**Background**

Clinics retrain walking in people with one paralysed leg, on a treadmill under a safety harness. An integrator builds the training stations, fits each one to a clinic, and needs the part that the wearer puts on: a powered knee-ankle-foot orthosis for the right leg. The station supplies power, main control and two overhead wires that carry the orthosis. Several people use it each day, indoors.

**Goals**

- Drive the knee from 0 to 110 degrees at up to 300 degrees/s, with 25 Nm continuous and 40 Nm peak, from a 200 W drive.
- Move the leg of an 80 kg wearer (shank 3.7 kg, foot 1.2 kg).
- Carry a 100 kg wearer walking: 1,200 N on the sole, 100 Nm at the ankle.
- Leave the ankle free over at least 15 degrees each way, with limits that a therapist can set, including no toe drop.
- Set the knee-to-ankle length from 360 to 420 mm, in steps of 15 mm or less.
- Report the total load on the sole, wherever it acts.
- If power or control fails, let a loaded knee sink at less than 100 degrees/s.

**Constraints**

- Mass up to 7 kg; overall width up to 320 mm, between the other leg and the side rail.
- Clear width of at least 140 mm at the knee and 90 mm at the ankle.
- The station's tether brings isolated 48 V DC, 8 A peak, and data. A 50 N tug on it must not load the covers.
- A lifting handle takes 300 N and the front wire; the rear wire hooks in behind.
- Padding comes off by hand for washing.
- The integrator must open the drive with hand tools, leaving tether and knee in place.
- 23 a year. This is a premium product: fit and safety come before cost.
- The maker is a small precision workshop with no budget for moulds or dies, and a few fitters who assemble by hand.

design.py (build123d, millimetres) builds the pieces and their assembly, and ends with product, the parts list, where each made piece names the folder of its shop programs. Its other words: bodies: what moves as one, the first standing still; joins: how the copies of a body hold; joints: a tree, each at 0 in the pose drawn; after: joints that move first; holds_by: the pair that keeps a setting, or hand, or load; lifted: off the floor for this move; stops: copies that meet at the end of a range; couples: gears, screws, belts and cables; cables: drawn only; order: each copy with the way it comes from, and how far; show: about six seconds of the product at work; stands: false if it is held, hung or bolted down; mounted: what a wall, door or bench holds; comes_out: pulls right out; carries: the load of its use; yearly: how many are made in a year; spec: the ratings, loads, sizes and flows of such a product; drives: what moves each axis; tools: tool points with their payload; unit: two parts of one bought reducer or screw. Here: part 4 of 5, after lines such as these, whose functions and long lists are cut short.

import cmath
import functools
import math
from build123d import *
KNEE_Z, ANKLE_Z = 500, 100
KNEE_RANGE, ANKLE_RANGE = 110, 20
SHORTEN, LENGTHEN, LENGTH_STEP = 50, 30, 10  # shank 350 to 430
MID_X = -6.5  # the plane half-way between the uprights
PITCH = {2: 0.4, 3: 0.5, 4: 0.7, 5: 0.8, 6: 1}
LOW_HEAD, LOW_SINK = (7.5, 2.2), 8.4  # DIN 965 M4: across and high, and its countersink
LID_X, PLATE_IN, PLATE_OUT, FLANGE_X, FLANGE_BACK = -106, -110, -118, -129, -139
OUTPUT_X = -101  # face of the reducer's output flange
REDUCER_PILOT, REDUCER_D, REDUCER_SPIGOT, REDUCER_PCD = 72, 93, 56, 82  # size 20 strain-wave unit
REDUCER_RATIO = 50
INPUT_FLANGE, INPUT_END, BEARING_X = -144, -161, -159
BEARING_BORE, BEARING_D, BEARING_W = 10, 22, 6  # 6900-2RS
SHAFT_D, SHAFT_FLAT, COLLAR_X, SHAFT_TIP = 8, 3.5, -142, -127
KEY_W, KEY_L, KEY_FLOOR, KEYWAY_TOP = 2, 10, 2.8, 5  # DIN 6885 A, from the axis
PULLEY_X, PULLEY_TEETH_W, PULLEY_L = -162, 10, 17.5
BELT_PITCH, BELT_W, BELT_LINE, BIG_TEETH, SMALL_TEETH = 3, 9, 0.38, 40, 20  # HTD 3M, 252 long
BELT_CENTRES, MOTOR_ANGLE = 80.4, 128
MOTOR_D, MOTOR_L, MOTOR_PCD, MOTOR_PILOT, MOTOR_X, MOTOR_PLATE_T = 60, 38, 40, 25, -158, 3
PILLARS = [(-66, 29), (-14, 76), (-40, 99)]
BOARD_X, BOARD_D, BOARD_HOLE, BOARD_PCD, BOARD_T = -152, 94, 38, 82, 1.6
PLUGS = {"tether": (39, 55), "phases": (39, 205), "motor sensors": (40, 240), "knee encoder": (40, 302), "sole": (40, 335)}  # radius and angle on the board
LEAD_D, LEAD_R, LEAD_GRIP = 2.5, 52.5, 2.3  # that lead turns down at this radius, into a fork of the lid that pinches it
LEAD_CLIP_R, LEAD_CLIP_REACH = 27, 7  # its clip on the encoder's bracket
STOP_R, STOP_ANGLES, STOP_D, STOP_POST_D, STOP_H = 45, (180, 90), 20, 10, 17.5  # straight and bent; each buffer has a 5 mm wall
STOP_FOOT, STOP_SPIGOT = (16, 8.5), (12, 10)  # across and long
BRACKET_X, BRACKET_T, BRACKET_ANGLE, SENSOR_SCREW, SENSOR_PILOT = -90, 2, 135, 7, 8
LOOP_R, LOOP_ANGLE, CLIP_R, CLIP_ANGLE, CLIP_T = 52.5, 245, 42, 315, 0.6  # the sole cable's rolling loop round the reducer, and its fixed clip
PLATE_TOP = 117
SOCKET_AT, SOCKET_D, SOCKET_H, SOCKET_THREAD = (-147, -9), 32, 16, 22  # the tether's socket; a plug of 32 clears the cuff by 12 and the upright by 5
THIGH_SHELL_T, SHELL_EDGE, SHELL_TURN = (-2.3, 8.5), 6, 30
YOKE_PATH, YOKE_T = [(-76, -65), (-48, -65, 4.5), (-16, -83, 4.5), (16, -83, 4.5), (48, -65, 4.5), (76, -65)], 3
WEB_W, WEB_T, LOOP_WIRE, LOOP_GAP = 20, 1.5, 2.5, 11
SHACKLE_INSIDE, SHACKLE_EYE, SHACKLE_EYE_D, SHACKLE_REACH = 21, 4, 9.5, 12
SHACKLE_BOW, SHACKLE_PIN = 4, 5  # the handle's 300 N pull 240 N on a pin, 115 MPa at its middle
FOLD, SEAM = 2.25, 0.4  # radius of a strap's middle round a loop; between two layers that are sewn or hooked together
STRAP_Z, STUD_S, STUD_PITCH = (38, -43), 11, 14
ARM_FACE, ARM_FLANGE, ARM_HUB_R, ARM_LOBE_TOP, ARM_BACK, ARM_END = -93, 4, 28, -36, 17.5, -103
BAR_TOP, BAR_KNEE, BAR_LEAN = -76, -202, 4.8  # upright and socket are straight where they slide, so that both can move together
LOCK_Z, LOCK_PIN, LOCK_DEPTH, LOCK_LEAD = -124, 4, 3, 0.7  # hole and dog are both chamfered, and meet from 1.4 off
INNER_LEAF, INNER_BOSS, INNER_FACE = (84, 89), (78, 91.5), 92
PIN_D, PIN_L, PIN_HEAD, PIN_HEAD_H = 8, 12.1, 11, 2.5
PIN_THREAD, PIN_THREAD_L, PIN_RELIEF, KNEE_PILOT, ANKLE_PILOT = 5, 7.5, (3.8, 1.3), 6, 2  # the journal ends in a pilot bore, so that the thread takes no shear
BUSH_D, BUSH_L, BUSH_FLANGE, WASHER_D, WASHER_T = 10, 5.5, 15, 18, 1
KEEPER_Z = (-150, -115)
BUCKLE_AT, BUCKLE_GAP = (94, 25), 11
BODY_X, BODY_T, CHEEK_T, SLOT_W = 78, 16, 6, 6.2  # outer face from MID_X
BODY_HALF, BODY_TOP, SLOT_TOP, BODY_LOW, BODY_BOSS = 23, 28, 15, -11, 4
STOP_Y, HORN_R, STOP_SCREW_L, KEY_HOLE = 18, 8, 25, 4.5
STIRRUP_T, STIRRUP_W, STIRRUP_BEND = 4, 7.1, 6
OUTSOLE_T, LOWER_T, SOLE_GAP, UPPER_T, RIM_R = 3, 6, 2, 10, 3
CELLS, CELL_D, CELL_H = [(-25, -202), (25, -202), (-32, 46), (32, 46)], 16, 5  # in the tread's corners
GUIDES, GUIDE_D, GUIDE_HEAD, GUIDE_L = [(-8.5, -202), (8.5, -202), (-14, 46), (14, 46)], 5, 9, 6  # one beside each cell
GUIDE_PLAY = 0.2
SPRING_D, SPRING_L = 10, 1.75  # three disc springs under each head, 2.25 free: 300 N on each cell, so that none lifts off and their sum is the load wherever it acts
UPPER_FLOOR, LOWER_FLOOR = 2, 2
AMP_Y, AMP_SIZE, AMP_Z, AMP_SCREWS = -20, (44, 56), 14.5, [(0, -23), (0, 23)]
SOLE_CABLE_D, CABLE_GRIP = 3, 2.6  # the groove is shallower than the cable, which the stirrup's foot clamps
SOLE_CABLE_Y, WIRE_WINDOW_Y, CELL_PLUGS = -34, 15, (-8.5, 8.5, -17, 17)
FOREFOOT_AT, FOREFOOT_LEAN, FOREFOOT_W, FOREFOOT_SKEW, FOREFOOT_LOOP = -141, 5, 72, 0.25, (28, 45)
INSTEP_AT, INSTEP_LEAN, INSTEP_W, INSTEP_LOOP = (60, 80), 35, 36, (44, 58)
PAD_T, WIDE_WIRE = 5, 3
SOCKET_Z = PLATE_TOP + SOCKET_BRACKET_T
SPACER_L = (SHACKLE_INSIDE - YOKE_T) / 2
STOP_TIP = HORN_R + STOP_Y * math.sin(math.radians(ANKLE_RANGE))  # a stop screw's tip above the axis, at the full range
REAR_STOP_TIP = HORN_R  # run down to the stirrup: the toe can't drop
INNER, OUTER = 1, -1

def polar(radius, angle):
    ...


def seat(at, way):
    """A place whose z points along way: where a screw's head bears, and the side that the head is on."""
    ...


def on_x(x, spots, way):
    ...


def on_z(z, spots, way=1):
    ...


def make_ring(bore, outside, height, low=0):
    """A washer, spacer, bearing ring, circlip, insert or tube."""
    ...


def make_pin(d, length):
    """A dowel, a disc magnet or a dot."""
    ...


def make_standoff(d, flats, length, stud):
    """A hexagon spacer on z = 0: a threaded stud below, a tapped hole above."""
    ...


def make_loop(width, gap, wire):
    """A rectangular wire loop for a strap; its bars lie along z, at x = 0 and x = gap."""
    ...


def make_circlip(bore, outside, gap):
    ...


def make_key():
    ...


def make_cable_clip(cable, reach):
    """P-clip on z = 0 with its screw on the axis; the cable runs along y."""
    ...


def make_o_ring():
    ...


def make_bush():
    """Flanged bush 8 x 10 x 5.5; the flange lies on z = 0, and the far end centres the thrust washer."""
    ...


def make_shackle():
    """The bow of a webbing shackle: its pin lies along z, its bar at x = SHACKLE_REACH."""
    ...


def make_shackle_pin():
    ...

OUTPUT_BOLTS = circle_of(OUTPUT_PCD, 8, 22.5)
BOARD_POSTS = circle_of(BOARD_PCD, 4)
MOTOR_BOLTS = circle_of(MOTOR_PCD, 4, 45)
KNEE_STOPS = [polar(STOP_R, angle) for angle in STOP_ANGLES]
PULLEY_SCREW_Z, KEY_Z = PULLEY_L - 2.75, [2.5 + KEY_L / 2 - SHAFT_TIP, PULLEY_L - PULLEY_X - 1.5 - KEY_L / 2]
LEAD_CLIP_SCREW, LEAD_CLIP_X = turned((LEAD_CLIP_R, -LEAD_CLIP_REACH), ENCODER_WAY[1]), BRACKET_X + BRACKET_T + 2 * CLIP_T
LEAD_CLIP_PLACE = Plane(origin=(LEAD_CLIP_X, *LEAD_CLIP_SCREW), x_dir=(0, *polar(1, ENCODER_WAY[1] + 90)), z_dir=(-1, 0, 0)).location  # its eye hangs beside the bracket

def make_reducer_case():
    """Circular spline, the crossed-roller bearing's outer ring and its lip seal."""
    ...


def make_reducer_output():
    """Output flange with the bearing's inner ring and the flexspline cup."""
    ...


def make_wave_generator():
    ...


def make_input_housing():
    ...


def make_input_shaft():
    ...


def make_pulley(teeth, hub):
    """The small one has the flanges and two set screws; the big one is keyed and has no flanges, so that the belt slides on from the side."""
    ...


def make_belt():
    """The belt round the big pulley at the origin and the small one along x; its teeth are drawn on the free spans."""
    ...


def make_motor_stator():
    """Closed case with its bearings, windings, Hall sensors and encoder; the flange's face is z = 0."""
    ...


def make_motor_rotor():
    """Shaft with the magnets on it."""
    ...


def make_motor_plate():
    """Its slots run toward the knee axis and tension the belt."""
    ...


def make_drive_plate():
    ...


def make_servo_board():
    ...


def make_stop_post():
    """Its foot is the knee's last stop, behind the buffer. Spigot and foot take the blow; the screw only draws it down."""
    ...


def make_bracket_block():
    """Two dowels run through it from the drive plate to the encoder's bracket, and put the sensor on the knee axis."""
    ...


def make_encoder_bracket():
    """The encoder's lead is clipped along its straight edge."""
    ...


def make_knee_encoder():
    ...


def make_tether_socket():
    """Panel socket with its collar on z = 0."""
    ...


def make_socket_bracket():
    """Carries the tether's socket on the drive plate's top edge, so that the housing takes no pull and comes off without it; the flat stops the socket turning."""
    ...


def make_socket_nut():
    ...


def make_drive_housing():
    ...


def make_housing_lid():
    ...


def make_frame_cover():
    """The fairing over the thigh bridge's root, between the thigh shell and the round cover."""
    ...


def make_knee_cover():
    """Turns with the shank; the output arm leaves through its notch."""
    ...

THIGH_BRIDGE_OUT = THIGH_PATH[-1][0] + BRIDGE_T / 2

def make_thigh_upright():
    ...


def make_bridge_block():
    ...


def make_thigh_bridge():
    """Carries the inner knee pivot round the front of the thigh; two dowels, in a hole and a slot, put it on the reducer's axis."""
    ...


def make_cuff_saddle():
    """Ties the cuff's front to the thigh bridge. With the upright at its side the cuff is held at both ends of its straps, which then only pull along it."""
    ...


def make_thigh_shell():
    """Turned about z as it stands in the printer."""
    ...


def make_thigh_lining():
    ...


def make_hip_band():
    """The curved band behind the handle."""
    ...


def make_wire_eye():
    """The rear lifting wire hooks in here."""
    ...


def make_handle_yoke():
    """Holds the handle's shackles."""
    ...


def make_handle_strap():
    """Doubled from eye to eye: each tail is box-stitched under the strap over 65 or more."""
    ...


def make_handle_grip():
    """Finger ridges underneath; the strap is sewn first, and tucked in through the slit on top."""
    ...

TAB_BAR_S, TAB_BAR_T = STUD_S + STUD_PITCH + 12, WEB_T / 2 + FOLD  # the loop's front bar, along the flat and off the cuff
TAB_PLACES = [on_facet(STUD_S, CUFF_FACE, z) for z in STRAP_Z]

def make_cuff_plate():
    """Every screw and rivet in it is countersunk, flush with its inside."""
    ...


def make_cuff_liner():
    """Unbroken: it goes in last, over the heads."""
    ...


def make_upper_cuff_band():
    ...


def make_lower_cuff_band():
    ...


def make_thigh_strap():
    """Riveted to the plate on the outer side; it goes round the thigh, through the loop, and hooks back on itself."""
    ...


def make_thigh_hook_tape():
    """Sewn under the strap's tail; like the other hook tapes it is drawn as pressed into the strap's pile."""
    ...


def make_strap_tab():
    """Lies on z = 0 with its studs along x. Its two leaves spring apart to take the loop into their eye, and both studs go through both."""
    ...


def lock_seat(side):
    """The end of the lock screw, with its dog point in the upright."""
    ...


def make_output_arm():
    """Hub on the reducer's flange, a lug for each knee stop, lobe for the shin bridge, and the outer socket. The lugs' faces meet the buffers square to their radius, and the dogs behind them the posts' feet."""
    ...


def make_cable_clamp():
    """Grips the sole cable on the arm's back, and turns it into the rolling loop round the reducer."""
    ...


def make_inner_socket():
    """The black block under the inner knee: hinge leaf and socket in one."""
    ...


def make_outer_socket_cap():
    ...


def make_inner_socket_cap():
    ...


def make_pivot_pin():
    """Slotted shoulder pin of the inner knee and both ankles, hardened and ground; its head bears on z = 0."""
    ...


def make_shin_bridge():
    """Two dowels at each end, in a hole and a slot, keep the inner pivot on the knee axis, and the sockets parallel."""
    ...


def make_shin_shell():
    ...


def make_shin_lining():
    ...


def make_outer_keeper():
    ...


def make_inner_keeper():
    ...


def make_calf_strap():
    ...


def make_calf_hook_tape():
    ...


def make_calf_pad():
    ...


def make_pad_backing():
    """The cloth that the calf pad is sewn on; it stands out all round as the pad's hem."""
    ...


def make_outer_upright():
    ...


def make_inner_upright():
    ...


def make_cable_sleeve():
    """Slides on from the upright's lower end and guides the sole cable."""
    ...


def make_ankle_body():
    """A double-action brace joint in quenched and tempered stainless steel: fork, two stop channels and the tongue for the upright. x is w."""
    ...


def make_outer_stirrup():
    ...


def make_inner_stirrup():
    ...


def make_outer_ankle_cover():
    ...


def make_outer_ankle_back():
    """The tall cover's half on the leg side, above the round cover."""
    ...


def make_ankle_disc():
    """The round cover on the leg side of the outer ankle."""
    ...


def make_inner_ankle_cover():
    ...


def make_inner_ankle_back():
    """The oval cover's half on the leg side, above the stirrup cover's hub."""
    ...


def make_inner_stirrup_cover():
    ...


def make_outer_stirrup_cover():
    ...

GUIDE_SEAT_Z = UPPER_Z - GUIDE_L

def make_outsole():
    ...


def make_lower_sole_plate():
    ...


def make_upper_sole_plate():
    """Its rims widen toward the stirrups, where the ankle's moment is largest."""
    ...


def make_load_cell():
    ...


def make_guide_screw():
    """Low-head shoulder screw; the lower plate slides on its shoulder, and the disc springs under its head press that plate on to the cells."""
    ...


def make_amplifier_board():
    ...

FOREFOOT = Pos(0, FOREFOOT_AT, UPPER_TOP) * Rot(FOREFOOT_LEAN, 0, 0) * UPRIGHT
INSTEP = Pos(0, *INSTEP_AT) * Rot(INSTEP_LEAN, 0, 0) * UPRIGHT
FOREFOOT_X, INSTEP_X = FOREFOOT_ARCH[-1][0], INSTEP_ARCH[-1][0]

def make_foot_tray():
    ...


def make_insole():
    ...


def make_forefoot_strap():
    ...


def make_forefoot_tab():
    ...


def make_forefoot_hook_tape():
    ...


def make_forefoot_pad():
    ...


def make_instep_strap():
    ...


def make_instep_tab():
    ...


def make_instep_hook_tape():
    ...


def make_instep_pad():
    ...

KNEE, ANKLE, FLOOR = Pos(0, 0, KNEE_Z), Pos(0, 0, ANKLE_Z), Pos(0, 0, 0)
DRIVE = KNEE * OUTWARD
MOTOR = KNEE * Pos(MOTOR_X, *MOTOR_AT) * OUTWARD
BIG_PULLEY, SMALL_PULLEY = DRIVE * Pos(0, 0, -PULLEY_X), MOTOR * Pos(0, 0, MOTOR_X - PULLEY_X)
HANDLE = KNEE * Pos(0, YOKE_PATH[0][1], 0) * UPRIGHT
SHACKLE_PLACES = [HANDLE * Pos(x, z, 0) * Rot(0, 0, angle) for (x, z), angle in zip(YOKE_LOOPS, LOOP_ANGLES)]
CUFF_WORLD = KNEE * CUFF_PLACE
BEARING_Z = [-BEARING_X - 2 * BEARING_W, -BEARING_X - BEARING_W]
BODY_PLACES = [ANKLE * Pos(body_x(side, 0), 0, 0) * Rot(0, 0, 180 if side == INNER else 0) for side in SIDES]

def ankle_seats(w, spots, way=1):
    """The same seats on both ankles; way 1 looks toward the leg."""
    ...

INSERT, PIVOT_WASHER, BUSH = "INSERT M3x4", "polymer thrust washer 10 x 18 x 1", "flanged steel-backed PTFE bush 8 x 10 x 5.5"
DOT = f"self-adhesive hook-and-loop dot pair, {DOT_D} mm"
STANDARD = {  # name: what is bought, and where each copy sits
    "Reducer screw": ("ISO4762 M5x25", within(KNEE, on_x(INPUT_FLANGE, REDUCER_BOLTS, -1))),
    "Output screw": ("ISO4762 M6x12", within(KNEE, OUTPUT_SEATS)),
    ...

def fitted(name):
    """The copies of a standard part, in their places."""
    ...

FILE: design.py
if __name__ == "__main__":
    stop_post, thigh_strap, strap_tab, shackle, shackle_pin = make_stop_post(), make_thigh_strap(), make_strap_tab(), make_shackle(), make_shackle_pin()
    pivot_pin, bush, ankle_body, load_cell, guide_screw = make_pivot_pin(), make_bush(), make_ankle_body(), make_load_cell(), make_guide_screw()
    pivot_washer, small_loop = make_ring(BUSH_D + 0.2, WASHER_D, WASHER_T), make_loop(WEB_W, LOOP_GAP, LOOP_WIRE)
    key, thigh_hook_tape = make_key(), make_thigh_hook_tape()
    assembly = Compound(children=[
        KNEE * make_drive_plate(),  # Drive plate-1
        DRIVE * make_reducer_case(),  # Reducer case-1
        DRIVE * make_reducer_output(),  # Reducer output-1
        DRIVE * make_wave_generator(),  # Wave generator-1
        DRIVE * Pos(0, 0, 0.6 - FLANGE_BACK) * make_o_ring(),  # Reducer seal-1
        DRIVE * make_input_housing(),  # Input housing-1
        DRIVE * make_input_shaft(),  # Input shaft-1
        *[DRIVE * Pos(0, 0, z) * key for z in KEY_Z],  # Shaft key
        DRIVE * Rot(0, 0, 180 - CLIP_ANGLE) * Pos(CLIP_R, 0, -INPUT_FLANGE) * make_cable_clip(SOLE_CABLE_D, LOOP_R - CLIP_R),  # Cable clip-1
        *[DRIVE * Pos(0, 0, z) * make_ring(BEARING_BORE, 13.8, BEARING_W) for z in BEARING_Z],  # Bearing inner ring
        *[DRIVE * Pos(0, 0, z) * make_ring(13.9, BEARING_D, BEARING_W) for z in BEARING_Z],  # Bearing outer ring
        DRIVE * Pos(0, 0, BEARING_Z[0] - 1) * make_circlip(19.4, 23, 7),  # Bore circlip-1
        DRIVE * Pos(0, 0, -BEARING_X) * make_circlip(9.6, 13, 2),  # Shaft circlip-1
        BIG_PULLEY * make_pulley(BIG_TEETH, 22),  # Big pulley-1
        SMALL_PULLEY * make_pulley(SMALL_TEETH, 15),  # Small pulley-1
        BIG_PULLEY * Pos(0, 0, 1.5) * Rot(0, 0, 180 - MOTOR_ANGLE) * make_belt(),  # Belt-1
        MOTOR * make_motor_stator(),  # Motor stator-1
        MOTOR * make_motor_rotor(),  # Motor rotor-1
        KNEE * make_motor_plate(),  # Motor plate-1
        *[KNEE * place * make_standoff(4, 7, PLATE_OUT - MOTOR_X, 7) for place in on_x(PLATE_OUT, PILLARS, -1)],  # Motor pillar
        DRIVE * Pos(0, 0, -BOARD_X) * make_servo_board(),  # Servo board-1
        *[KNEE * place * make_standoff(3, 5.5, INPUT_FLANGE - BOARD_X, 4) for place in on_x(INPUT_FLANGE, BOARD_POSTS, -1)],  # Board standoff
        *[KNEE * place * stop_post for place in on_x(PLATE_IN, KNEE_STOPS, 1)],  # Stop post
        *[KNEE * place * make_ring(STOP_POST_D + 0.1, STOP_D, STOP_H - STOP_FOOT[1], STOP_FOOT[1]) for place in on_x(PLATE_IN, KNEE_STOPS, 1)],  # Stop pad
        KNEE * make_bracket_block(),  # Bracket block-1
        KNEE * make_encoder_bracket(),  # Encoder bracket-1
        KNEE * Pos(BRACKET_X + BRACKET_T, 0, 0) * make_knee_encoder(),  # Knee encoder-1
        KNEE * LEAD_CLIP_PLACE * make_cable_clip(LEAD_D, LEAD_CLIP_REACH),  # Lead clip-1
        KNEE * seat((ARM_FACE - 2, 0, 0), (1, 0, 0)) * make_pin(6, 3),  # Encoder magnet-1
        KNEE * make_drive_housing(),  # Drive housing-1
        KNEE * make_socket_bracket(),  # Socket bracket-1
        KNEE * Pos(*SOCKET_AT, SOCKET_Z) * make_tether_socket(),  # Tether socket-1
        KNEE * Pos(*SOCKET_AT, PLATE_TOP - 4) * Rot(0, 0, 30) * make_socket_nut(),  # Socket nut-1
        KNEE * make_housing_lid(),  # Housing lid-1
        KNEE * make_frame_cover(),  # Frame cover-1
        KNEE * make_knee_cover(),  # Knee cover-1
        KNEE * make_thigh_upright(),  # Thigh upright-1
        KNEE * make_bridge_block(),  # Bridge block-1
        KNEE * make_thigh_bridge(),  # Thigh bridge-1
        KNEE * make_cuff_saddle(),  # Cuff saddle-1
        KNEE * Rot(0, 0, -SHELL_TURN) * make_thigh_shell(),  # Thigh shell-1
        KNEE * make_thigh_lining(),  # Thigh lining-1
        KNEE * make_hip_band(),  # Hip band-1
        KNEE * make_wire_eye(),  # Wire eye-1
        KNEE * make_handle_yoke(),  # Handle yoke-1
        *[place * shackle for place in SHACKLE_PLACES],  # Handle shackle
        *[place * shackle_pin for place in SHACKLE_PLACES],  # Shackle pin
        *[place * Pos(0, 0, z) * make_ring(SHACKLE_PIN + 0.2, 8, SPACER_L) for place in SHACKLE_PLACES for z in (-YOKE_T / 2 - SPACER_L, YOKE_T / 2)],  # Shackle spacer
        HANDLE * make_handle_strap(),  # Handle strap-1
        HANDLE * make_handle_grip(),  # Handle grip-1
        CUFF_WORLD * make_cuff_plate(),  # Cuff plate-1
        CUFF_WORLD * make_cuff_liner(),  # Cuff liner-1
        CUFF_WORLD * make_upper_cuff_band(),  # Upper cuff band-1
        CUFF_WORLD * make_lower_cuff_band(),  # Lower cuff band-1
        *[CUFF_WORLD * Pos(0, 0, z) * thigh_strap for z in STRAP_Z],  # Thigh strap
        *[CUFF_WORLD * Pos(0, 0, z) * thigh_hook_tape for z in STRAP_Z],  # Thigh hook tape
        *[CUFF_WORLD * place * strap_tab for place in TAB_PLACES],  # Strap tab
        *[CUFF_WORLD * place * Pos(TAB_BAR_S - STUD_S, 0, TAB_BAR_T) * Rot(90, 0, 0) * small_loop for place in TAB_PLACES],  # Thigh loop
        KNEE * make_output_arm(),  # Output arm-1
        KNEE * make_cable_clamp(),  # Cable clamp-1
        KNEE * make_inner_socket(),  # Inner socket-1
        KNEE * make_outer_socket_cap(),  # Outer socket cap-1
        KNEE * make_inner_socket_cap(),  # Inner socket cap-1
        KNEE * make_shin_bridge(),  # Shin bridge-1
        KNEE * make_shin_shell(),  # Shin shell-1
        KNEE * make_shin_lining(),  # Shin lining-1
        KNEE * seat((INNER_BOSS[1] - KNEE_PILOT + PIN_L, 0, 0), (1, 0, 0)) * pivot_pin,  # Pivot pin-1
        *[place * pivot_pin for place in ankle_seats(CHEEK_T - ANKLE_PILOT + PIN_L, [(0, 0)])],  # Pivot pin
        KNEE * seat((THIGH_BRIDGE_OUT, 0, 0), (1, 0, 0)) * bush,  # Bush-1
        *[place * bush for place in ankle_seats(STIRRUP_W + STIRRUP_T, [(0, 0)])],  # Bush
        KNEE * seat((INNER_BOSS[1], 0, 0), (1, 0, 0)) * pivot_washer,  # Thrust washer-1
        *[place * pivot_washer for place in ankle_seats(STIRRUP_W - WASHER_T, [(0, 0)])],  # Thrust washer
        KNEE * make_outer_keeper(),  # Outer keeper-1
        KNEE * make_inner_keeper(),  # Inner keeper-1
        KNEE * Pos(*BUCKLE_AT, sum(KEEPER_Z) / 2) * Rot(0, 0, 90) * make_loop(KEEPER_Z[1] - KEEPER_Z[0], BUCKLE_GAP, WIDE_WIRE),  # Calf buckle-1
        KNEE * make_calf_strap(),  # Calf strap-1
        KNEE * make_calf_hook_tape(),  # Calf hook tape-1
        KNEE * make_calf_pad(),  # Calf pad-1
        KNEE * make_pad_backing(),  # Pad backing-1
        KNEE * make_outer_upright(),  # Outer upright-1
        KNEE * make_inner_upright(),  # Inner upright-1
        KNEE * make_cable_sleeve(),  # Cable sleeve-1
        *[place * ankle_body for place in BODY_PLACES],  # Ankle body
        ANKLE * make_outer_ankle_cover(),  # Outer ankle cover-1
        ANKLE * make_outer_ankle_back(),  # Outer ankle back-1
        ANKLE * make_ankle_disc(),  # Ankle disc-1
        ANKLE * make_inner_ankle_cover(),  # Inner ankle cover-1
        ANKLE * make_inner_ankle_back(),  # Inner ankle back-1
        FLOOR * make_outer_stirrup(),  # Outer stirrup-1
        FLOOR * make_inner_stirrup(),  # Inner stirrup-1
        FLOOR * make_outer_stirrup_cover(),  # Outer stirrup cover-1
        FLOOR * make_inner_stirrup_cover(),  # Inner stirrup cover-1
        FLOOR * make_outsole(),  # Outsole-1
        FLOOR * make_lower_sole_plate(),  # Lower sole plate-1
        FLOOR * make_upper_sole_plate(),  # Upper sole plate-1
        *[place * load_cell for place in on_z(OUTSOLE_T + LOWER_FLOOR, CELLS)],  # Load cell
        *[place * guide_screw for place in on_z(GUIDE_SEAT_Z, GUIDES, -1)],  # Guide screw
        *[place * make_ring(GUIDE_D + GUIDE_PLAY, SPRING_D, SPRING_L) for place in on_z(GUIDE_SEAT_Z, GUIDES)],  # Cell spring
        Pos(0, AMP_Y, AMP_Z) * make_amplifier_board(),  # Amplifier board-1
        FLOOR * make_foot_tray(),  # Foot tray-1
        FLOOR * make_insole(),  # Insole-1
        FOREFOOT * make_forefoot_strap(),  # Forefoot strap-1
        FOREFOOT * make_forefoot_hook_tape(),  # Forefoot hook tape-1
        FOREFOOT * make_forefoot_tab(),  # Forefoot tab-1
        FOREFOOT * make_forefoot_pad(),  # Forefoot pad-1
        FOREFOOT * Pos(FOREFOOT_X + FOLD, FOREFOOT_LOOP[0], FOREFOOT_X * FOREFOOT_SKEW) * Rot(0, 0, 90) * make_loop(FOREFOOT_W, FOREFOOT_LOOP[1] - FOREFOOT_LOOP[0], WIDE_WIRE),  # Forefoot loop-1
        INSTEP * make_instep_strap(),  # Instep strap-1
        INSTEP * make_instep_hook_tape(),  # Instep hook tape-1
        INSTEP * make_instep_tab(),  # Instep tab-1
        INSTEP * make_instep_pad(),  # Instep pad-1
        INSTEP * Pos(INSTEP_X + FOLD, INSTEP_LOOP[0], 0) * Rot(0, 0, 90) * make_loop(INSTEP_W, INSTEP_LOOP[1] - INSTEP_LOOP[0], WIDE_WIRE),  # Instep loop-1
        *fitted("Reducer screw"),  # Reducer screw
        *fitted("Output screw"),  # Output screw
        *fitted("Wave generator screw"),  # Wave generator screw
        *fitted("Big pulley screw"),  # Big pulley screw
        *fitted("Small pulley screw"),  # Small pulley screw
        *fitted("Motor screw"),  # Motor screw
        *fitted("Motor plate screw"),  # Motor plate screw
        *fitted("Servo board screw"),  # Servo board screw
        *fitted("Stop post screw"),  # Stop post screw
        *fitted("Bracket screw"),  # Bracket screw
        *fitted("Encoder screw"),  # Encoder screw
        *fitted("Housing screw"),  # Housing screw
        *fitted("Housing insert"),  # Housing insert
        *fitted("Lid screw"),  # Lid screw
        *fitted("Lid tail screw"),  # Lid tail screw
        *fitted("Lead clip screw"),  # Lead clip screw
        *fitted("Grease plug"),  # Grease plug
        *fitted("Frame cover screw"),  # Frame cover screw
        *fitted("Knee cover screw"),  # Knee cover screw
        *fitted("Thigh upright screw"),  # Thigh upright screw
        *fitted("Thigh bridge washer"),  # Thigh bridge washer
        *fitted("Thigh bridge screw"),  # Thigh bridge screw
        *fitted("Thigh shell screw"),  # Thigh shell screw
        *fitted("Thigh shell insert"),  # Thigh shell insert
        *fitted("Yoke screw"),  # Yoke screw
        *fitted("Hip band screw"),  # Hip band screw
        *fitted("Wire eye screw"),  # Wire eye screw
        *fitted("Cuff screw"),  # Cuff screw
        *fitted("Stud"),  # Stud
        *fitted("Strap rivet"),  # Strap rivet
        *fitted("Stud washer"),  # Stud washer
        *fitted("Shin bridge screw"),  # Shin bridge screw
        *fitted("Hinge leaf washer"),  # Hinge leaf washer
        *fitted("Hinge leaf screw"),  # Hinge leaf screw
        *fitted("Shin shell screw"),  # Shin shell screw
        *fitted("Shin shell insert"),  # Shin shell insert
        *fitted("Cap screw"),  # Cap screw
        *fitted("Lock screw"),  # Lock screw
        *fitted("Travel screw"),  # Travel screw
        *fitted("Keeper washer"),  # Keeper washer
        *fitted("Keeper screw"),  # Keeper screw
        *fitted("Sleeve screw"),  # Sleeve screw
        *fitted("Tongue screw"),  # Tongue screw
        *fitted("Tongue dowel"),  # Tongue dowel
        *fitted("Ankle stop screw"),  # Ankle stop screw
        *fitted("Outer cover screw"),  # Outer cover screw
        *fitted("Outer back insert"),  # Outer back insert
        *fitted("Outer back screw"),  # Outer back screw
        *fitted("Outer cover insert"),  # Outer cover insert
        *fitted("Disc screw"),  # Disc screw
        *fitted("Inner cover screw"),  # Inner cover screw
        *fitted("Inner cover insert"),  # Inner cover insert
        *fitted("Stirrup cover screw"),  # Stirrup cover screw
        *fitted("Stirrup screw"),  # Stirrup screw
        *fitted("Amplifier screw"),  # Amplifier screw
        *fitted("Tray screw"),  # Tray screw
        *fitted("Foot rivet"),  # Foot rivet
        *fitted("Tab rivet"),  # Tab rivet
        *fitted("Foot rivet washer"),  # Foot rivet washer
        *fitted("Wave generator washer"),  # Wave generator washer
        *fitted("Clip screw"),  # Clip screw
        *fitted("Socket bracket screw"),  # Socket bracket screw
        *fitted("Cable clamp insert"),  # Cable clamp insert
        *fitted("Cable clamp washer"),  # Cable clamp washer
        *fitted("Cable clamp screw"),  # Cable clamp screw
        *fitted("Clamp nose screw"),  # Clamp nose screw
        *fitted("Bracket dowel"),  # Bracket dowel
        *fitted("Thigh bridge dowel"),  # Thigh bridge dowel
        *fitted("Saddle screw"),  # Saddle screw
        *fitted("Strap rivet washer"),  # Strap rivet washer
        *fitted("Shin bridge dowel"),  # Shin bridge dowel
        *fitted("Tongue nut"),  # Tongue nut
        *fitted("Thigh lining dot"),  # Thigh lining dot
        *fitted("Shin lining dot"),  # Shin lining dot
        *fitted("Cuff liner dot"),  # Cuff liner dot
        *fitted("Cuff band dot"),  # Cuff band dot
        *fitted("Insole dot"),  # Insole dot
        *fitted("Pad backing dot"),  # Pad backing dot
        *fitted("Forefoot pad dot"),  # Forefoot pad dot
        *fitted("Instep pad dot"),  # Instep pad dot
    ])

# ================================================================ product
PALE, GREEN, BLACK, ANODISED, WEBBING, FOAM = "#dfe2d3 paint", "#b3cf72 paint", "black paint", "#18181a anodised", "black fabric", "#3b362e foam"
AL7075, AL6061, AL5052, STAINLESS, TURNED = "aluminium 7075-T6", "aluminium 6061-T6", "aluminium 5052-H32", "stainless steel 304", "stainless steel 303"
MADE = [  # material, finish, pieces
    ("PA12", PALE, ["Drive housing", "Housing lid", "Frame cover", "Knee cover", "Outer ankle cover", "Outer ankle back", "Ankle disc", "Inner ankle cover", "Inner ankle back", "Outer stirrup cover", "Inner stirrup cover"]),
    ("PA12", GREEN, ["Thigh shell", "Shin shell"]),
    ("PA12", "black plastic", ["Handle grip", "Strap tab", "Cable sleeve", "Foot tray", "Cable clamp"]),
    (AL7075, ANODISED, ["Drive plate", "Thigh upright", "Bridge block", "Output arm", "Inner socket", "Outer upright", "Inner upright", "Shin bridge", "Upper sole plate", "Lower sole plate"]),
    (AL7075, "#d0d3c8 anodised", ["Thigh bridge"]),
    (AL6061, ANODISED, ["Input housing", "Motor plate", "Bracket block", "Cuff saddle"]),
    (AL5052, ANODISED, ["Encoder bracket", "Outer socket cap", "Inner socket cap", "Socket bracket"]),
    (AL5052, "#4a443c paint", ["Hip band"]),
    ("stainless steel 420", "stainless steel", ["Outer stirrup", "Inner stirrup", "Pivot pin"]),
    ("stainless steel 420", "blackened steel", ["Ankle body"]),
    ("alloy steel 42CrMo4", "blackened steel", ["Stop post"]),
    (STAINLESS, "stainless steel", ["Wire eye"]),
    (STAINLESS, BLACK, ["Handle yoke"]),
    (TURNED, "stainless steel", ["Input shaft"]),
    ("ABS", "black plastic", ["Cuff plate"]),
    ("fabric", WEBBING, ["Handle strap", "Upper cuff band", "Lower cuff band", "Thigh strap", "Outer keeper", "Inner keeper", "Calf strap", "Forefoot strap", "Forefoot tab", "Instep strap", "Instep tab"]),
    ("fabric", "#3b362e fabric", ["Pad backing"]),
    ("foam", FOAM, ["Cuff liner", "Calf pad"]),
    ("foam", "black foam", ["Thigh lining", "Shin lining", "Insole", "Forefoot pad", "Instep pad"]),
    ("rubber", "black rubber", ["Outsole"]),
    ("FR4", "green", ["Servo board", "Amplifier board"]),
]
REDUCER = "strain wave reducer unit, size 20, 50:1, 25 Nm rated, 56 Nm peak, with crossed-roller output bearing and lip seal"
SHACKLE = "screw-pin shackle for 20 mm webbing, 4 mm bow, 5 mm pin of A4-70, 0.5 kN working load"
FLAT_MOTOR = "flat brushless servo motor 60 mm with inner rotor of 0.1 kg cm2, 48 V 200 W, 0.55 Nm rated at 6 A, 1.1 Nm for a second, 5000 rpm; Hall sensors and incremental encoder, all open-collector, on a screened lead"


def thread(male, d, start, end, pitch=None):
    return {"male": male, "d": d, "pitch": pitch or PITCH[d], "from": list(start), "to": list(end)}


def bought(name, material, grams, finish=None, threads=()):
    return {"bought": name, "material": material, "grams": grams, "finish": finish or material, **({"threads": list(threads)} if threads else {})}


def standoff(d, length, stud, grams):
    return bought(f"hexagon standoff M{d} x {length}, male-female", "brass", grams, "nickel", threads=[thread(True, d, (0, 0, 0), (0, 0, -stud)), thread(False, d, (0, 0, length), (0, 0, length - min(length - 1.5, 10)))])


def pulley(teeth, hub, grams, kind, bore, angles):
    screws = [thread(False, 3, (*polar(hub / 2, angle), PULLEY_SCREW_Z), (*polar(bore, angle), PULLEY_SCREW_Z)) for angle in angles]
    return bought(f"timing pulley HTD 3M, {teeth} teeth, for 9 mm belt, bore 8, {kind}", "aluminium", grams, threads=screws)


def hook_tape(width, grams):
    return bought(f"sew-on hook tape, {width:g} mm", "fabric", grams, WEBBING)


PIECES = {name: {"folder": name.lower().replace(" ", "_"), "material": material, "finish": finish} for material, finish, names in MADE for name in names}
PIECES |= {name: {"bought": what} for name, (what, _) in STANDARD.items()}
PIECES |= {
    "Reducer case": bought(REDUCER, "steel", 330),
    "Reducer output": bought(REDUCER, "steel", 220, threads=[thread(False, 6, (*at, -OUTPUT_X), (*at, 10 - OUTPUT_X)) for at in OUTPUT_BOLTS]),
    "Wave generator": bought(REDUCER, "steel", 90),
    "Wave generator washer": bought(STANDARD["Wave generator washer"][0], "steel", 0.8),
    "Shaft key": bought(f"parallel key DIN 6885 A {KEY_W} x {KEY_W} x {KEY_L}", "steel", 0.3),
    "Reducer seal": {"bought": f"ORING {REDUCER_SPIGOT}x1.5", "material": "rubber NBR"},
    "Bearing inner ring": {"bought": "BEARING 6900"},
    "Bearing outer ring": {"bought": "BEARING 6900"},
    "Bore circlip": bought("circlip DIN 472 22 x 1", "spring steel", 1, "blackened steel") | {"flexible": True},
    "Shaft circlip": bought("circlip DIN 471 10 x 1", "spring steel", 0.4, "blackened steel") | {"flexible": True},
    "Big pulley": pulley(BIG_TEETH, 22, 37, "keyway, no flanges", KEYWAY_TOP, [0]),
    "Small pulley": pulley(SMALL_TEETH, 15, 9, "two flanges", SHAFT_D / 2, [0, 90]),
    "Belt": bought("timing belt HTD 252-3M-9", "rubber", 6, "black rubber"),
    "Motor stator": bought(FLAT_MOTOR, "aluminium", 255, ANODISED, threads=[thread(False, 4, (*at, 0), (*at, -7)) for at in MOTOR_BOLTS]),
    "Motor rotor": bought(FLAT_MOTOR, "steel", 105),
    "Motor pillar": standoff(4, PLATE_OUT - MOTOR_X, 7, 13),
    "Board standoff": standoff(3, INPUT_FLANGE - BOARD_X, 4, 1.5),
    "Cable clip": bought("P-clip for 3 mm cable", "PA6", 0.2, "black plastic"),
    "Lead clip": bought("P-clip for 2.5 mm cable", "PA6", 0.2, "black plastic"),
    "Stop pad": bought("urethane bumper sleeve 10 x 20 x 9, 95 Shore A", "TPU", 2.5, "#c98a2c plastic"),
    "Knee encoder": bought("absolute magnetic encoder module, 14 bit, 3.3 V 20 mA", "FR4", 2, "#1f6b3a plastic"),
    "Encoder magnet": {"bought": "MAGNET 6x3"},  # magnetised across its diameter
    "Tether socket": bought("keyed circular panel socket M22 with flat, 8 poles, 60 V 10 A", "aluminium", 35, "black paint", [thread(True, SOCKET_THREAD, (0, 0, 0), (0, 0, -13), 1)]),
    "Socket nut": bought("panel nut M22 x 1", "brass", 7, "nickel", [thread(False, SOCKET_THREAD, (0, 0, 0), (0, 0, 4), 1)]),
    "Bush": bought(BUSH, "steel", 1.6),
    "Thrust washer": bought(PIVOT_WASHER, "acetal (POM)", 0.2, "dark grey plastic"),
    "Handle shackle": bought(SHACKLE, "stainless steel", 7, threads=[thread(False, SHACKLE_PIN, (0, 0, -SHACKLE_INSIDE / 2), (0, 0, -SHACKLE_INSIDE / 2 - SHACKLE_EYE))]),

    "Shackle pin": bought(SHACKLE, "stainless steel", 5, threads=[thread(True, SHACKLE_PIN, (0, 0, 1 - SHACKLE_INSIDE / 2), (0, 0, -SHACKLE_INSIDE / 2 - SHACKLE_EYE))]),
    "Shackle spacer": bought(f"round spacer 5.2 x 8 x {SPACER_L:g}", "PA6", 0.3, "black plastic"),
    "Thigh loop": bought("welded rectangular wire loop for 20 mm webbing, 2.5 mm wire", "stainless steel", 2.5),
    "Calf buckle": bought("loop buckle for 35 mm webbing", "stainless steel", 6, "#55524e paint"),
    "Forefoot loop": bought("rectangular wire loop for 72 mm webbing", "stainless steel", 10),
    "Instep loop": bought("rectangular wire loop for 36 mm webbing", "stainless steel", 6),
    "Load cell": bought("button load cell 2 kN, 16 x 6, 1000 ohm bridge, 3.3 V", "stainless steel", 7),
    "Guide screw": bought("low-head shoulder screw 5 x 6, M4", "stainless steel", 2.5, threads=[thread(True, 4, (0, 0, -GUIDE_L), (0, 0, -GUIDE_L - 7))]),
    "Cell spring": bought("stack of three disc springs DIN 2093 A 10 x 5.2 x 0.5 in series, 2.25 free, 300 N at 1.75", "spring steel", 0.7, "blackened steel"),
    "Tongue nut": bought(STANDARD["Tongue nut"][0], "steel", 2, "blackened steel", [thread(False, 5, (0, 0, -5.5), (0, 0, 0.8))]),
    "Thigh hook tape": hook_tape(WEB_W, 0.5),
    "Calf hook tape": hook_tape(KEEPER_Z[1] - KEEPER_Z[0], 0.8),
    "Forefoot hook tape": hook_tape(FOREFOOT_W, 1.6),
    "Instep hook tape": hook_tape(INSTEP_W, 0.6),
    **{name: bought(DOT, "fabric", 0.1, WEBBING) for name, (what, _) in STANDARD.items() if what == DOT},
    "Ankle stop screw": bought(STANDARD["Ankle stop screw"][0], "steel", 4, "blackened steel", [thread(True, 6, (0, 0, 0), (0, 0, -STOP_SCREW_L))]),
    "Cuff screw": bought(STANDARD["Cuff screw"][0], "stainless steel", 1.1, threads=[thread(True, 4, (0, 0, -LOW_HEAD[1]), (0, 0, -10))]),
    **{name: bought(STANDARD[name][0], "steel", grams, "zinc steel") | {"set": True} for name, grams in (("Stud", 1.6), ("Strap rivet", 1.2), ("Foot rivet", 1.2), ("Tab rivet", 1.4))},
    "Lock screw": bought(STANDARD["Lock screw"][0], "steel", 2, "blackened steel", [thread(True, 6, (0, 0, 0), (0, 0, -9))]),
}

for piece in PIECES.values():
    if piece.get("material") == "fabric":
        piece["flexible"] = True
PIECES["Strap tab"]["flexible"] = True  # its thin leaves spring apart, and one is threaded through the loop
for name in ("Stud", "Stud washer", "Lid screw", "Cable clamp screw", "Cable clamp washer"):
    PIECES[name]["finish"] = "nickel"
for name in ("Knee cover screw", "Disc screw", "Outer back screw", "Hip band screw", "Foot rivet", "Tab rivet", "Foot rivet washer"):
    PIECES[name]["finish"] = "blackened steel"
PIECES["Pivot pin"]["threads"] = [thread(True, PIN_THREAD, (0, 0, -PIN_L - PIN_RELIEF[1]), (0, 0, -PIN_L - PIN_THREAD_L))]
PIECES["Inner socket"]["threads"] = [thread(False, PIN_THREAD, (INNER_BOSS[1] - KNEE_PILOT, 0, 0), (INNER_BOSS[0], 0, 0))]
PIECES["Ankle body"]["threads"] = [thread(False, PIN_THREAD, (CHEEK_T - ANKLE_PILOT, 0, 0), (-BODY_BOSS, 0, 0))]
COUNTS = {name: len(places) for name, (_, places) in STANDARD.items()} | {
    "Bearing inner ring": 2, "Bearing outer ring": 2, "Motor pillar": len(PILLARS), "Board standoff": len(BOARD_POSTS), "Stop post": 2, "Stop pad": 2, "Shaft key": 2, "Thigh hook tape": 2,
    "Handle shackle": 2, "Shackle pin": 2, "Shackle spacer": 4, "Thigh strap": 2, "Strap tab": 2, "Thigh loop": 2, "Ankle body": 2, "Load cell": len(CELLS), "Guide screw": len(GUIDES), "Cell spring": len(GUIDES)}
LEG_SIDE, DRIVE_SIDE, FRONT, BEHIND, ABOVE, BELOW = (1, 0, 0), (-1, 0, 0), (0, -1, 0), (0, 1, 0), (0, 0, 1), (0, 0, -1)


def copies(*names):
    """All copies of the pieces named; a name with a number is that copy alone."""
    return [copy for name in names for copy in ([name] if name[0] == "@" or name[-1].isdigit() else [f"{name}-{k + 1}" for k in range(COUNTS.get(name, 1))])]


def put(names, way=None, travel=0):
    return {"put": copies(*names.split(", ")), **({"from": list(way), "travel": travel} if way else {})}


def laid(name, how="threaded"):
    """Webbing, foam and the belt are bent into place by hand; the order calls that threaded or wound."""
    return [{"put": [copy], "in_place": how} for copy in copies(name)]


def driven(name, *numbers, travel=30):
    """Standard parts, each along its own axis."""
    ways = {}
    for k in numbers or range(1, COUNTS[name] + 1):
        ways.setdefault(tuple(round(v, 4) for v in Plane(STANDARD[name][1][k - 1]).z_dir), []).append(f"{name}-{k}")
    return [{"put": names, "from": list(way), "travel": travel} for way, names in ways.items()]


def group(name, *steps):
    return {"group": name, "steps": [step for entry in steps for step in (entry if isinstance(entry, list) else [entry])]}


def ankle_joint(k, name, way):
    """The steps that build one ankle on its stirrup; way points to the leg."""
    return [put(f"{name} stirrup"), put(f"Bush-{k + 2}", way, 10), put(f"{name} stirrup cover") | {"path": [[1.1 * way[0], 0, 0], [0, 0, 6], [0, 5, 0], [0, 0, 105]]}, *driven("Stirrup cover screw", 2 * k + 1, 2 * k + 2),
            put(f"Thrust washer-{k + 2}", [-v for v in way], 10), put(f"Ankle body-{k + 1}", ABOVE, 50), put(f"Pivot pin-{k + 2}", way, 30), *driven("Ankle stop screw", 2 * k + 1, 2 * k + 2, travel=40),
            put(f"Tongue dowel-{2 * k + 1}, Tongue dowel-{2 * k + 2}", [-v for v in way], 15)]


def joined(how, host, *names):
    return [[copy, copies(host)[0], how] for copy in copies(*names)]


def way_of(place, local=(0, 0, 1)):
    return [round(v, 4) for v in (place * Pos(*local)).position - place.position]


def cable(d, *runs, finish="black rubber"):
    """A cable along runs of (body, frame, corners), bent at each corner to a radius of three diameters."""
    spots = [(body, (frame * Pos(*point)).position) for body, frame, points in runs for point in points]
    ways = [(after - at).normalized() for (_, at), (_, after) in zip(spots, spots[1:])]
    through = [(*spots[0], ways[0])]
    for (body, at), before, after in zip(spots[1:], ways, ways[1:]):
        half = math.radians(before.get_angle(after)) / 2
        cut = max(3.2 * d * math.tan(half), d)
        crown = [(body, at + (after - before).normalized() * cut * math.tan(half / 2), (before + after).normalized())] if half > math.pi / 8 else []
        through += [(body, at - before * cut, before), *crown, (body, at + after * cut, after)]
    return {"d": d, "finish": finish, "through": [[body, [round(v, 2) for v in at], [round(v, 3) for v in way]] for body, at, way in through + [(*spots[-1], ways[-1])]]}


def ring_at(x, radius, *angles):
    return [(x, *polar(radius, angle)) for angle in angles]


def to_plug(name, clear, y=0, z=0):
    """The last corners of a lead that comes straight down on a plug of the servo board from so far off it."""
    at = polar(*PLUGS[name])
    return [(BOARD_X - off, at[0] + y, at[1] + z) for off in (clear, 4)]


def cell_lead(x, y):
    low, high, turn, plug = OUTSOLE_T + LOWER_FLOOR + 1.5, AMP_Z + BOARD_T + 1.6, WIRE_WINDOW_Y + 2, CELL_PLUGS[CELLS.index((x, y))]
    start = [(x, y + CELL_D / 2, low), (x, -80, low), (plug, -10, low), (plug, turn, low)] if y < 0 else [(x, y - CELL_D / 2, low), (x, turn, low)]
    return cable(1.6, ("foot", FLOOR, start + [(plug, turn, high), (plug, AMP_Y + AMP_SIZE[1] / 2 - 2, high)]))


def knee_loop():
    """The corners of the sole cable's U, which lies round the reducer between the arm's back and the clip. It rolls on by half the knee's angle at a radius of 22, and keeps its length."""
    near, far = OUTPUT_X - CABLE_GRIP / 2, INPUT_FLANGE - CLIP_T - SOLE_CABLE_D / 2
    spots = [polar((near - far) / 2 / math.cos(math.radians(15)), angle) for angle in range(15, 180, 30)]
    return [((near + far) / 2 + along, *polar(LOOP_R + 0.5, LOOP_ANGLE - math.degrees(ahead / LOOP_R))) for along, ahead in spots] + ring_at(far, LOOP_R / math.cos(math.radians(10)), *range(CLIP_ANGLE - 50, CLIP_ANGLE + 11, 20))


LEAD_X = (BRACKET_X + BRACKET_T + LEAD_D / 2, LEAD_CLIP_X - CLIP_T - LEAD_D / 2)  # on the bracket, and beside it
LOCK_TURNS, STOP_TURNS = 3.5, (STOP_TIP - REAR_STOP_TIP) / PITCH[6]
ANKLE_STOPS = [f"{side} {end} stop" for side in ("outer", "inner") for end in ("front", "rear")]
ORDER = group(
    "leg",
    put("Drive plate"),
    put("Reducer case, Reducer output", DRIVE_SIDE, 50),
    group("input", put("Input housing"), put("Bearing outer ring-2, Bearing inner ring-2", LEG_SIDE, 30), put("Bearing outer ring-1, Bearing inner ring-1", LEG_SIDE, 30), put("Bore circlip", LEG_SIDE, 20),
          group("shaft", put("Input shaft"), put("Shaft key-1", FRONT, 10), put("Wave generator", LEG_SIDE, 25), driven("Wave generator washer"), driven("Wave generator screw")),
          put("@shaft", LEG_SIDE, 60), put("Shaft circlip", DRIVE_SIDE, 30), put("Shaft key-2", FRONT, 10), put("Reducer seal", LEG_SIDE, 20)),
    put("@input", DRIVE_SIDE, 30), driven("Reducer screw"),
    put("Thigh upright", DRIVE_SIDE, 50), driven("Thigh upright screw"),
    group("socket", put("Socket bracket"), put("Tether socket", ABOVE, 20), put("Socket nut", BELOW, 15)), put("@socket", ABOVE, 25), driven("Socket bracket screw"),
    put("Cable clip", DRIVE_SIDE, 10), driven("Clip screw"), put("Board standoff", DRIVE_SIDE, 20), put("Servo board", DRIVE_SIDE, 40), driven("Servo board screw"),
    put("Big pulley", DRIVE_SIDE, 25), driven("Big pulley screw"), put("Motor pillar", DRIVE_SIDE, 20),
    group("motor", put("Motor stator, Motor rotor"), put("Motor plate", DRIVE_SIDE, 30), driven("Motor screw"), put("Small pulley", DRIVE_SIDE, 25), driven("Small pulley screw")),
    put("@motor", DRIVE_SIDE, 70), laid("Belt", "wound"), driven("Motor plate screw"),
    put("Housing lid", LEG_SIDE, 25), driven("Lid screw"),
    put("Stop post", LEG_SIDE, 25), put("Stop pad", LEG_SIDE, 20), driven("Stop post screw", travel=40),
    group("arm", put("Output arm"), driven("Shin bridge dowel", 1, 2, travel=10), group("clamp", put("Cable clamp"), driven("Cable clamp insert", travel=10)), put("@clamp", DRIVE_SIDE, 10),
          driven("Clamp nose screw"), driven("Cable clamp washer"), driven("Cable clamp screw")),
    put("@arm", LEG_SIDE, 25), driven("Output screw"), put("Encoder magnet", LEG_SIDE, 10),
    group("encoder block", put("Bracket block"), driven("Bracket dowel")), put("@encoder block", LEG_SIDE, 30),
    put("Encoder bracket", LEG_SIDE, 10), driven("Bracket screw", travel=35), put("Knee encoder", LEG_SIDE, 10), driven("Encoder screw"), put("Lead clip", LEG_SIDE, 10), driven("Lead clip screw"),
    group("shin frame", put("Inner socket"), driven("Grease plug", travel=10), driven("Shin bridge dowel", 3, 4, travel=10), put("Shin bridge", DRIVE_SIDE, 10), driven("Hinge leaf washer"), driven("Hinge leaf screw")),
    put("@shin frame", LEG_SIDE, 30), driven("Shin bridge screw"), put("Knee cover", LEG_SIDE, 30), driven("Knee cover screw"),
    group("shin shell", put("Shin shell"), driven("Shin shell insert", travel=10)),
    put("@shin shell", FRONT, 130), driven("Shin shell screw"), driven("Shin lining dot", travel=5), put("Shin lining", BEHIND, 30),
    group("block", put("Bridge block"), driven("Thigh bridge dowel")), put("@block", LEG_SIDE, 20), put("Thrust washer-1", LEG_SIDE, 20),
    group("thigh frame", put("Thigh bridge"), put("Bush-1", LEG_SIDE, 10), put("Handle yoke", BEHIND, 20), driven("Yoke screw"), put("Cuff saddle", BEHIND, 20), driven("Saddle screw"),
          group("handle", put("Handle shackle"), laid("Handle strap"), put("Handle grip") | {"along": "Handle strap-1"}), put("@handle", ABOVE, 20),
          put("Shackle spacer-1, Shackle spacer-2", DRIVE_SIDE, 15), put("Shackle spacer-3, Shackle spacer-4", BELOW, 15), put("Shackle pin", FRONT, 35)),
    put("@thigh frame", LEG_SIDE, 30), driven("Thigh bridge washer"), driven("Thigh bridge screw"), put("Frame cover", LEG_SIDE, 25), driven("Frame cover screw"),
    group("thigh shell", put("Thigh shell"), driven("Thigh shell insert", travel=10)),
    put("@thigh shell", FRONT, 140), driven("Thigh shell screw"), put("Pivot pin-1", LEG_SIDE, 30), driven("Thigh lining dot", travel=5), put("Thigh lining", BEHIND, 20),
    put("Wire eye", DRIVE_SIDE, 10), driven("Wire eye screw"), put("Hip band", LEG_SIDE, 10), driven("Hip band screw"),
    group("cuff", put("Cuff plate"), driven("Cuff band dot", travel=5), driven("Cuff liner dot", travel=5), laid("Upper cuff band", "wound"), laid("Lower cuff band", "wound"), [put(f"Thigh loop-{k + 1}", way_of(CUFF_WORLD * place), 15) for k, place in enumerate(TAB_PLACES)],
          laid("Strap tab"), driven("Stud washer"), driven("Stud"),
          laid("Thigh strap"), laid("Thigh hook tape"), driven("Strap rivet washer"), driven("Strap rivet")),
    {"put": ["@cuff"], "path": [[2, 1, 0], [0, 200, 0]]}, driven("Cuff screw"), laid("Cuff liner", "wound"),
    group("lower leg",
          put("Upper sole plate"), put("Amplifier board", ABOVE, 15), driven("Amplifier screw"),
          group("sole", put("Lower sole plate"), put("Load cell", ABOVE, 15), put("Outsole", BELOW, 10)),
          put("@sole", BELOW, 15), put("Cell spring", BELOW, 10), put("Guide screw", BELOW, 20),
          group("outer side", ankle_joint(0, "Outer", LEG_SIDE),
                group("outer upright", put("Outer upright"), put("Cable sleeve", (math.tan(math.radians(BAR_LEAN)), 0, -1), 110), driven("Sleeve screw")),
                put("@outer upright", DRIVE_SIDE, 20), driven("Tongue nut", 1), driven("Tongue screw", 1),
                group("outer back", put("Outer ankle back"), driven("Outer back insert", travel=10)), put("@outer back", LEG_SIDE, 30),
                group("outer cover", put("Outer ankle cover"), driven("Outer cover insert", travel=15)), put("@outer cover", DRIVE_SIDE, 50),
                driven("Outer cover screw"), driven("Outer back screw"), put("Ankle disc", LEG_SIDE, 20), driven("Disc screw")),
          group("inner side", ankle_joint(1, "Inner", DRIVE_SIDE), put("Inner upright", LEG_SIDE, 20), driven("Tongue nut", 2), driven("Tongue screw", 2),
                group("inner cover", put("Inner ankle cover"), driven("Inner cover insert", travel=10)), put("@inner cover", LEG_SIDE, 25),
                put("Inner ankle back", DRIVE_SIDE, 25), driven("Inner cover screw")),
          put("@outer side", ABOVE, 20), put("@inner side", ABOVE, 20), driven("Stirrup screw"),
          group("tray", put("Foot tray"), [step for name in ("Forefoot", "Instep") for step in (
              group(name, put(f"{name} loop"), laid(f"{name} tab"), laid(f"{name} strap"), laid(f"{name} hook tape"), driven(f"{name} pad dot", travel=5), laid(f"{name} pad", "wound")), put(f"@{name}", ABOVE, 90))],
                driven("Foot rivet washer", travel=5), driven("Foot rivet"), driven("Tab rivet")),
          {"put": ["@tray"], "path": [[0, 0, 5], [0, -330, 0]]}, driven("Tray screw", travel=17), driven("Insole dot", travel=5), laid("Insole", "wound")),
    put("@lower leg", BELOW, 90),
    put("Outer socket cap", LEG_SIDE, 15), put("Inner socket cap", DRIVE_SIDE, 15), driven("Cap screw"), driven("Travel screw"), driven("Lock screw"),
    laid("Outer keeper", "wound"), put("Calf buckle", BEHIND, 20), laid("Inner keeper", "wound"), driven("Keeper washer", travel=5), driven("Keeper screw", travel=10), laid("Calf strap"), laid("Calf hook tape"),
    group("housing", put("Drive housing"), driven("Housing insert")),
    put("@housing", DRIVE_SIDE, 90), driven("Housing screw"), driven("Lid tail screw"),
    driven("Pad backing dot", travel=5), group("calf pad", put("Pad backing"), put("Calf pad", FRONT, 10)), put("@calf pad", FRONT, 15),
)["steps"]

product = {
    "name": "Walk-training robot leg: powered knee-ankle-foot orthosis, right",
    "yearly": 23,
    "pieces": PIECES,
    "bodies": {
        "thigh": copies("Drive plate"),
        "rotor": copies("Motor rotor", "Small pulley", "Small pulley screw"),
        "input": copies("Input shaft", "Wave generator", "Wave generator washer", "Wave generator screw", "Shaft key", "Bearing inner ring", "Shaft circlip", "Big pulley", "Big pulley screw"),
        "shank": copies("Reducer output", "Output arm", "Output screw", "Encoder magnet", "Knee cover", "Knee cover screw", "Inner socket", "Outer socket cap", "Inner socket cap", "Cap screw", "Shin bridge", "Shin bridge screw",
                        "Hinge leaf washer", "Hinge leaf screw", "Shin shell", "Shin shell insert", "Shin shell screw", "Shin lining", "Pivot pin-1", "Thrust washer-1", "Outer keeper", "Inner keeper", "Keeper washer", "Keeper screw",
                        "Calf buckle", "Calf strap", "Calf hook tape", "Calf pad", "Pad backing", "Pad backing dot", "Shin bridge dowel", "Shin lining dot", "Cable clamp", "Cable clamp insert", "Cable clamp washer", "Cable clamp screw", "Clamp nose screw", "Grease plug"),
        "outer lock": ["Lock screw-1"],
        "inner lock": ["Lock screw-2"],
        **{name: [f"Ankle stop screw-{k + 1}"] for k, name in enumerate(ANKLE_STOPS)},
        "lower leg": copies("Outer upright", "Inner upright", "Travel screw", "Cable sleeve", "Sleeve screw", "Ankle body", "Tongue screw", "Tongue nut", "Tongue dowel", "Pivot pin-2", "Pivot pin-3", "Thrust washer-2",
                            "Thrust washer-3", "Outer ankle cover", "Outer ankle back", "Ankle disc", "Inner ankle cover", "Inner ankle back", "Outer cover screw", "Outer back insert", "Outer back screw", "Outer cover insert",
                            "Disc screw", "Inner cover screw", "Inner cover insert"),
        "foot": copies("Upper sole plate", "Lower sole plate", "Outsole", "Load cell", "Guide screw", "Amplifier board", "Amplifier screw", "Outer stirrup", "Inner stirrup", "Bush-2", "Bush-3", "Stirrup screw",
                       "Outer stirrup cover", "Inner stirrup cover", "Stirrup cover screw", "Foot tray", "Tray screw", "Insole", "Foot rivet", "Tab rivet", "Foot rivet washer", "Forefoot strap", "Forefoot tab", "Forefoot pad", "Forefoot loop",
                       "Instep strap", "Instep tab", "Instep pad", "Instep loop", "Forefoot hook tape", "Instep hook tape", "Insole dot", "Forefoot pad dot", "Instep pad dot", "Cell spring"),
    },
    "joins": [
        *joined("press", "Input shaft", "Bearing inner ring"),  # the outer rings slide into H7, between a shoulder and a circlip
        # the inserts are knurled and melted in
        *joined("press", "Drive housing", "Housing insert"), *joined("press", "Thigh shell", "Thigh shell insert"), *joined("press", "Shin shell", "Shin shell insert"),
        *joined("press", "Outer ankle back", "Outer back insert"), *joined("press", "Outer ankle cover", "Outer cover insert"), *joined("press", "Inner ankle cover", "Inner cover insert"),
        *joined("press", "Thigh bridge", "Bush-1"), *joined("press", "Outer stirrup", "Bush-2"), *joined("press", "Inner stirrup", "Bush-3"),  # the bushes are sold oversize for H7, and drawn as fitted
        *joined("press", "Ankle body-1", "Tongue dowel-1", "Tongue dowel-2"), *joined("press", "Ankle body-2", "Tongue dowel-3", "Tongue dowel-4"),
        *joined("press", "Bridge block", "Thigh bridge dowel"), *joined("press", "Bracket block", "Bracket dowel"), *joined("press", "Cable clamp", "Cable clamp insert"),
        *joined("press", "Output arm", "Shin bridge dowel-1", "Shin bridge dowel-2"), *joined("press", "Inner socket", "Shin bridge dowel-3", "Shin bridge dowel-4"),
        *joined("glue", "Stop post-1", "Stop pad-1"), *joined("glue", "Stop post-2", "Stop pad-2"),
        *joined("glue", "Output arm", "Encoder magnet"), *joined("glue", "Lower sole plate", "Outsole", "Load cell"),
        # the handle strap, the inner keeper and the two foot tabs are each sewn to themselves, over the whole of their laps
        *joined("glue", "Handle strap", "Handle grip"),
        # each half of a dot is stuck to its piece; the halves part, so linings, strap pads and insole come off for washing and for the screws under them, and the cuff bands open; the strap pads' dots are also tacked with thread
        *[join for hard, soft in (("Thigh bridge", "Thigh lining"), ("Shin bridge", "Shin lining"), ("Cuff plate", "Cuff liner"), ("Foot tray", "Insole"), ("Calf strap", "Pad backing"), ("Forefoot strap", "Forefoot pad"), ("Instep strap", "Instep pad")) for host in (hard, soft) for join in joined("glue", host, f"{soft} dot")],
        *joined("glue", "Cuff plate", "Cuff band dot"), *joined("glue", "Upper cuff band", "Cuff band dot-1"), *joined("glue", "Lower cuff band", "Cuff band dot-2"),
        *joined("sew", "Thigh strap-1", "Thigh hook tape-1"), *joined("sew", "Thigh strap-2", "Thigh hook tape-2"),
        *[join for name in ("Calf", "Forefoot", "Instep") for join in joined("sew", f"{name} strap", f"{name} hook tape")],
        *joined("linked", "Thigh loop-1", "Strap tab-1"), *joined("linked", "Thigh loop-2", "Strap tab-2"),
        *joined("sew", "Calf strap", "Outer keeper"), *joined("sew", "Pad backing", "Calf pad"),
        *joined("linked", "Forefoot loop", "Forefoot strap", "Forefoot tab"),
        *joined("linked", "Instep loop", "Instep strap", "Instep tab"),
    ],
    "joints": [
        {"name": "knee", "type": "hinge", "on": "thigh", "moves": "shank", "at": [0, 0, KNEE_Z], "axis": LEG_SIDE, "range": [0, KNEE_RANGE], "lifted": True},
        {"name": "input", "type": "hinge", "on": "thigh", "moves": "input", "at": [PULLEY_X, 0, KNEE_Z], "axis": LEG_SIDE},
        {"name": "rotor", "type": "hinge", "on": "thigh", "moves": "rotor", "at": list(MOTOR.position), "axis": LEG_SIDE},
        *[{"name": name, "type": "screw", "on": "shank", "moves": name, "at": list((KNEE * lock_seat(side)).position), "axis": [side, 0, 0], "pitch": PITCH[6], "range": [0, 360 * 12], "comes_out": True}
          for name, side in (("outer lock", OUTER), ("inner lock", INNER))],
        {"name": "length", "type": "slide", "on": "shank", "moves": "lower leg", "at": [MID_X, 0, KNEE_Z + LOCK_Z], "axis": BELOW, "range": [-SHORTEN, LENGTHEN],
         "after": {"outer lock": 360 * LOCK_TURNS, "inner lock": 360 * LOCK_TURNS}, "holds_by": ["Lock screw-1", "Outer upright-1"], "lifted": True},
        {"name": "ankle", "type": "hinge", "on": "lower leg", "moves": "foot", "at": [MID_X, 0, ANKLE_Z], "axis": LEG_SIDE, "range": [-ANKLE_RANGE, ANKLE_RANGE],
         "after": {name: 360 * STOP_TURNS for name in ANKLE_STOPS[1::2]}, "holds_by": ["Ankle stop screw-2", "Outer stirrup-1"], "lifted": True},
        # with the ankle upright; with it tilted away a screw goes as far again, which locks it anywhere in its range
        *[{"name": name, "type": "screw", "on": "lower leg", "moves": name, "at": list(place.position), "axis": ABOVE, "pitch": PITCH[6], "range": [0, 360 * STOP_TURNS] if "rear" in name else [-360 * STOP_TURNS, 0]}
          for name, place in zip(ANKLE_STOPS, STANDARD["Ankle stop screw"][1])],
    ],
    "stops": [
        {"joint": "knee", "at": 0, "between": ["Output arm-1", "Stop pad-1"]},
        {"joint": "knee", "at": KNEE_RANGE, "between": ["Output arm-1", "Stop pad-2"]},
        {"joint": "length", "at": -SHORTEN, "between": ["Outer upright-1", "Output arm-1"]},
        {"joint": "length", "at": LENGTHEN, "between": ["Travel screw-1", "Outer socket cap-1"]},
        {"joint": "ankle", "at": -ANKLE_RANGE, "between": ["Outer stirrup-1", "Ankle stop screw-1"]},
        {"joint": "ankle", "at": ANKLE_RANGE, "between": ["Outer stirrup-1", "Ankle stop screw-2"]},
    ],
    "couples": [
        {"follows": "input", "drive": "knee", "ratio": -REDUCER_RATIO, "between": ["Wave generator-1", "Reducer output-1"], "unit": True},
        {"follows": "rotor", "drive": "input", "between": ["Small pulley-1", "Big pulley-1"], "belt": "Belt-1"},
    ],
    # 0.55 Nm x 100 x 75%, to which the controller limits the knee; rated by the reducer. The servo board trips at 7.5 A, 52 Nm, under the reducer's 56.
    # At the knee the drive is 0.17 kg m2 (2.3 J at full speed), the brace 0.5 and the wearer's shank and foot 0.35. The controller slows them to 60 degrees a second over the last 25, with 31 Nm,
    # so that 0.6 J reach a buffer; a second processor shorts the windings if that slope is passed. Behind each buffer metal meets metal after 2.5 degrees.
    # The cuff holds the thigh 4 degrees bent when the brace is straight, so even the last stop doesn't overstretch the knee.
    "drives": [{"joint": "knee", "by": ["Motor stator-1", "Motor rotor-1"], "rated": 25, "peak": 40, "speed": 300, "brake": False}],
    "tools": [{"on": "Calf pad-1", "at": [MID_X, 0, KNEE_Z - 175], "payload_kg": 3.7}, {"on": "Foot tray-1", "at": [0, -60, 60], "payload_kg": 1.2}],  # shank and foot of a wearer of 80 kg
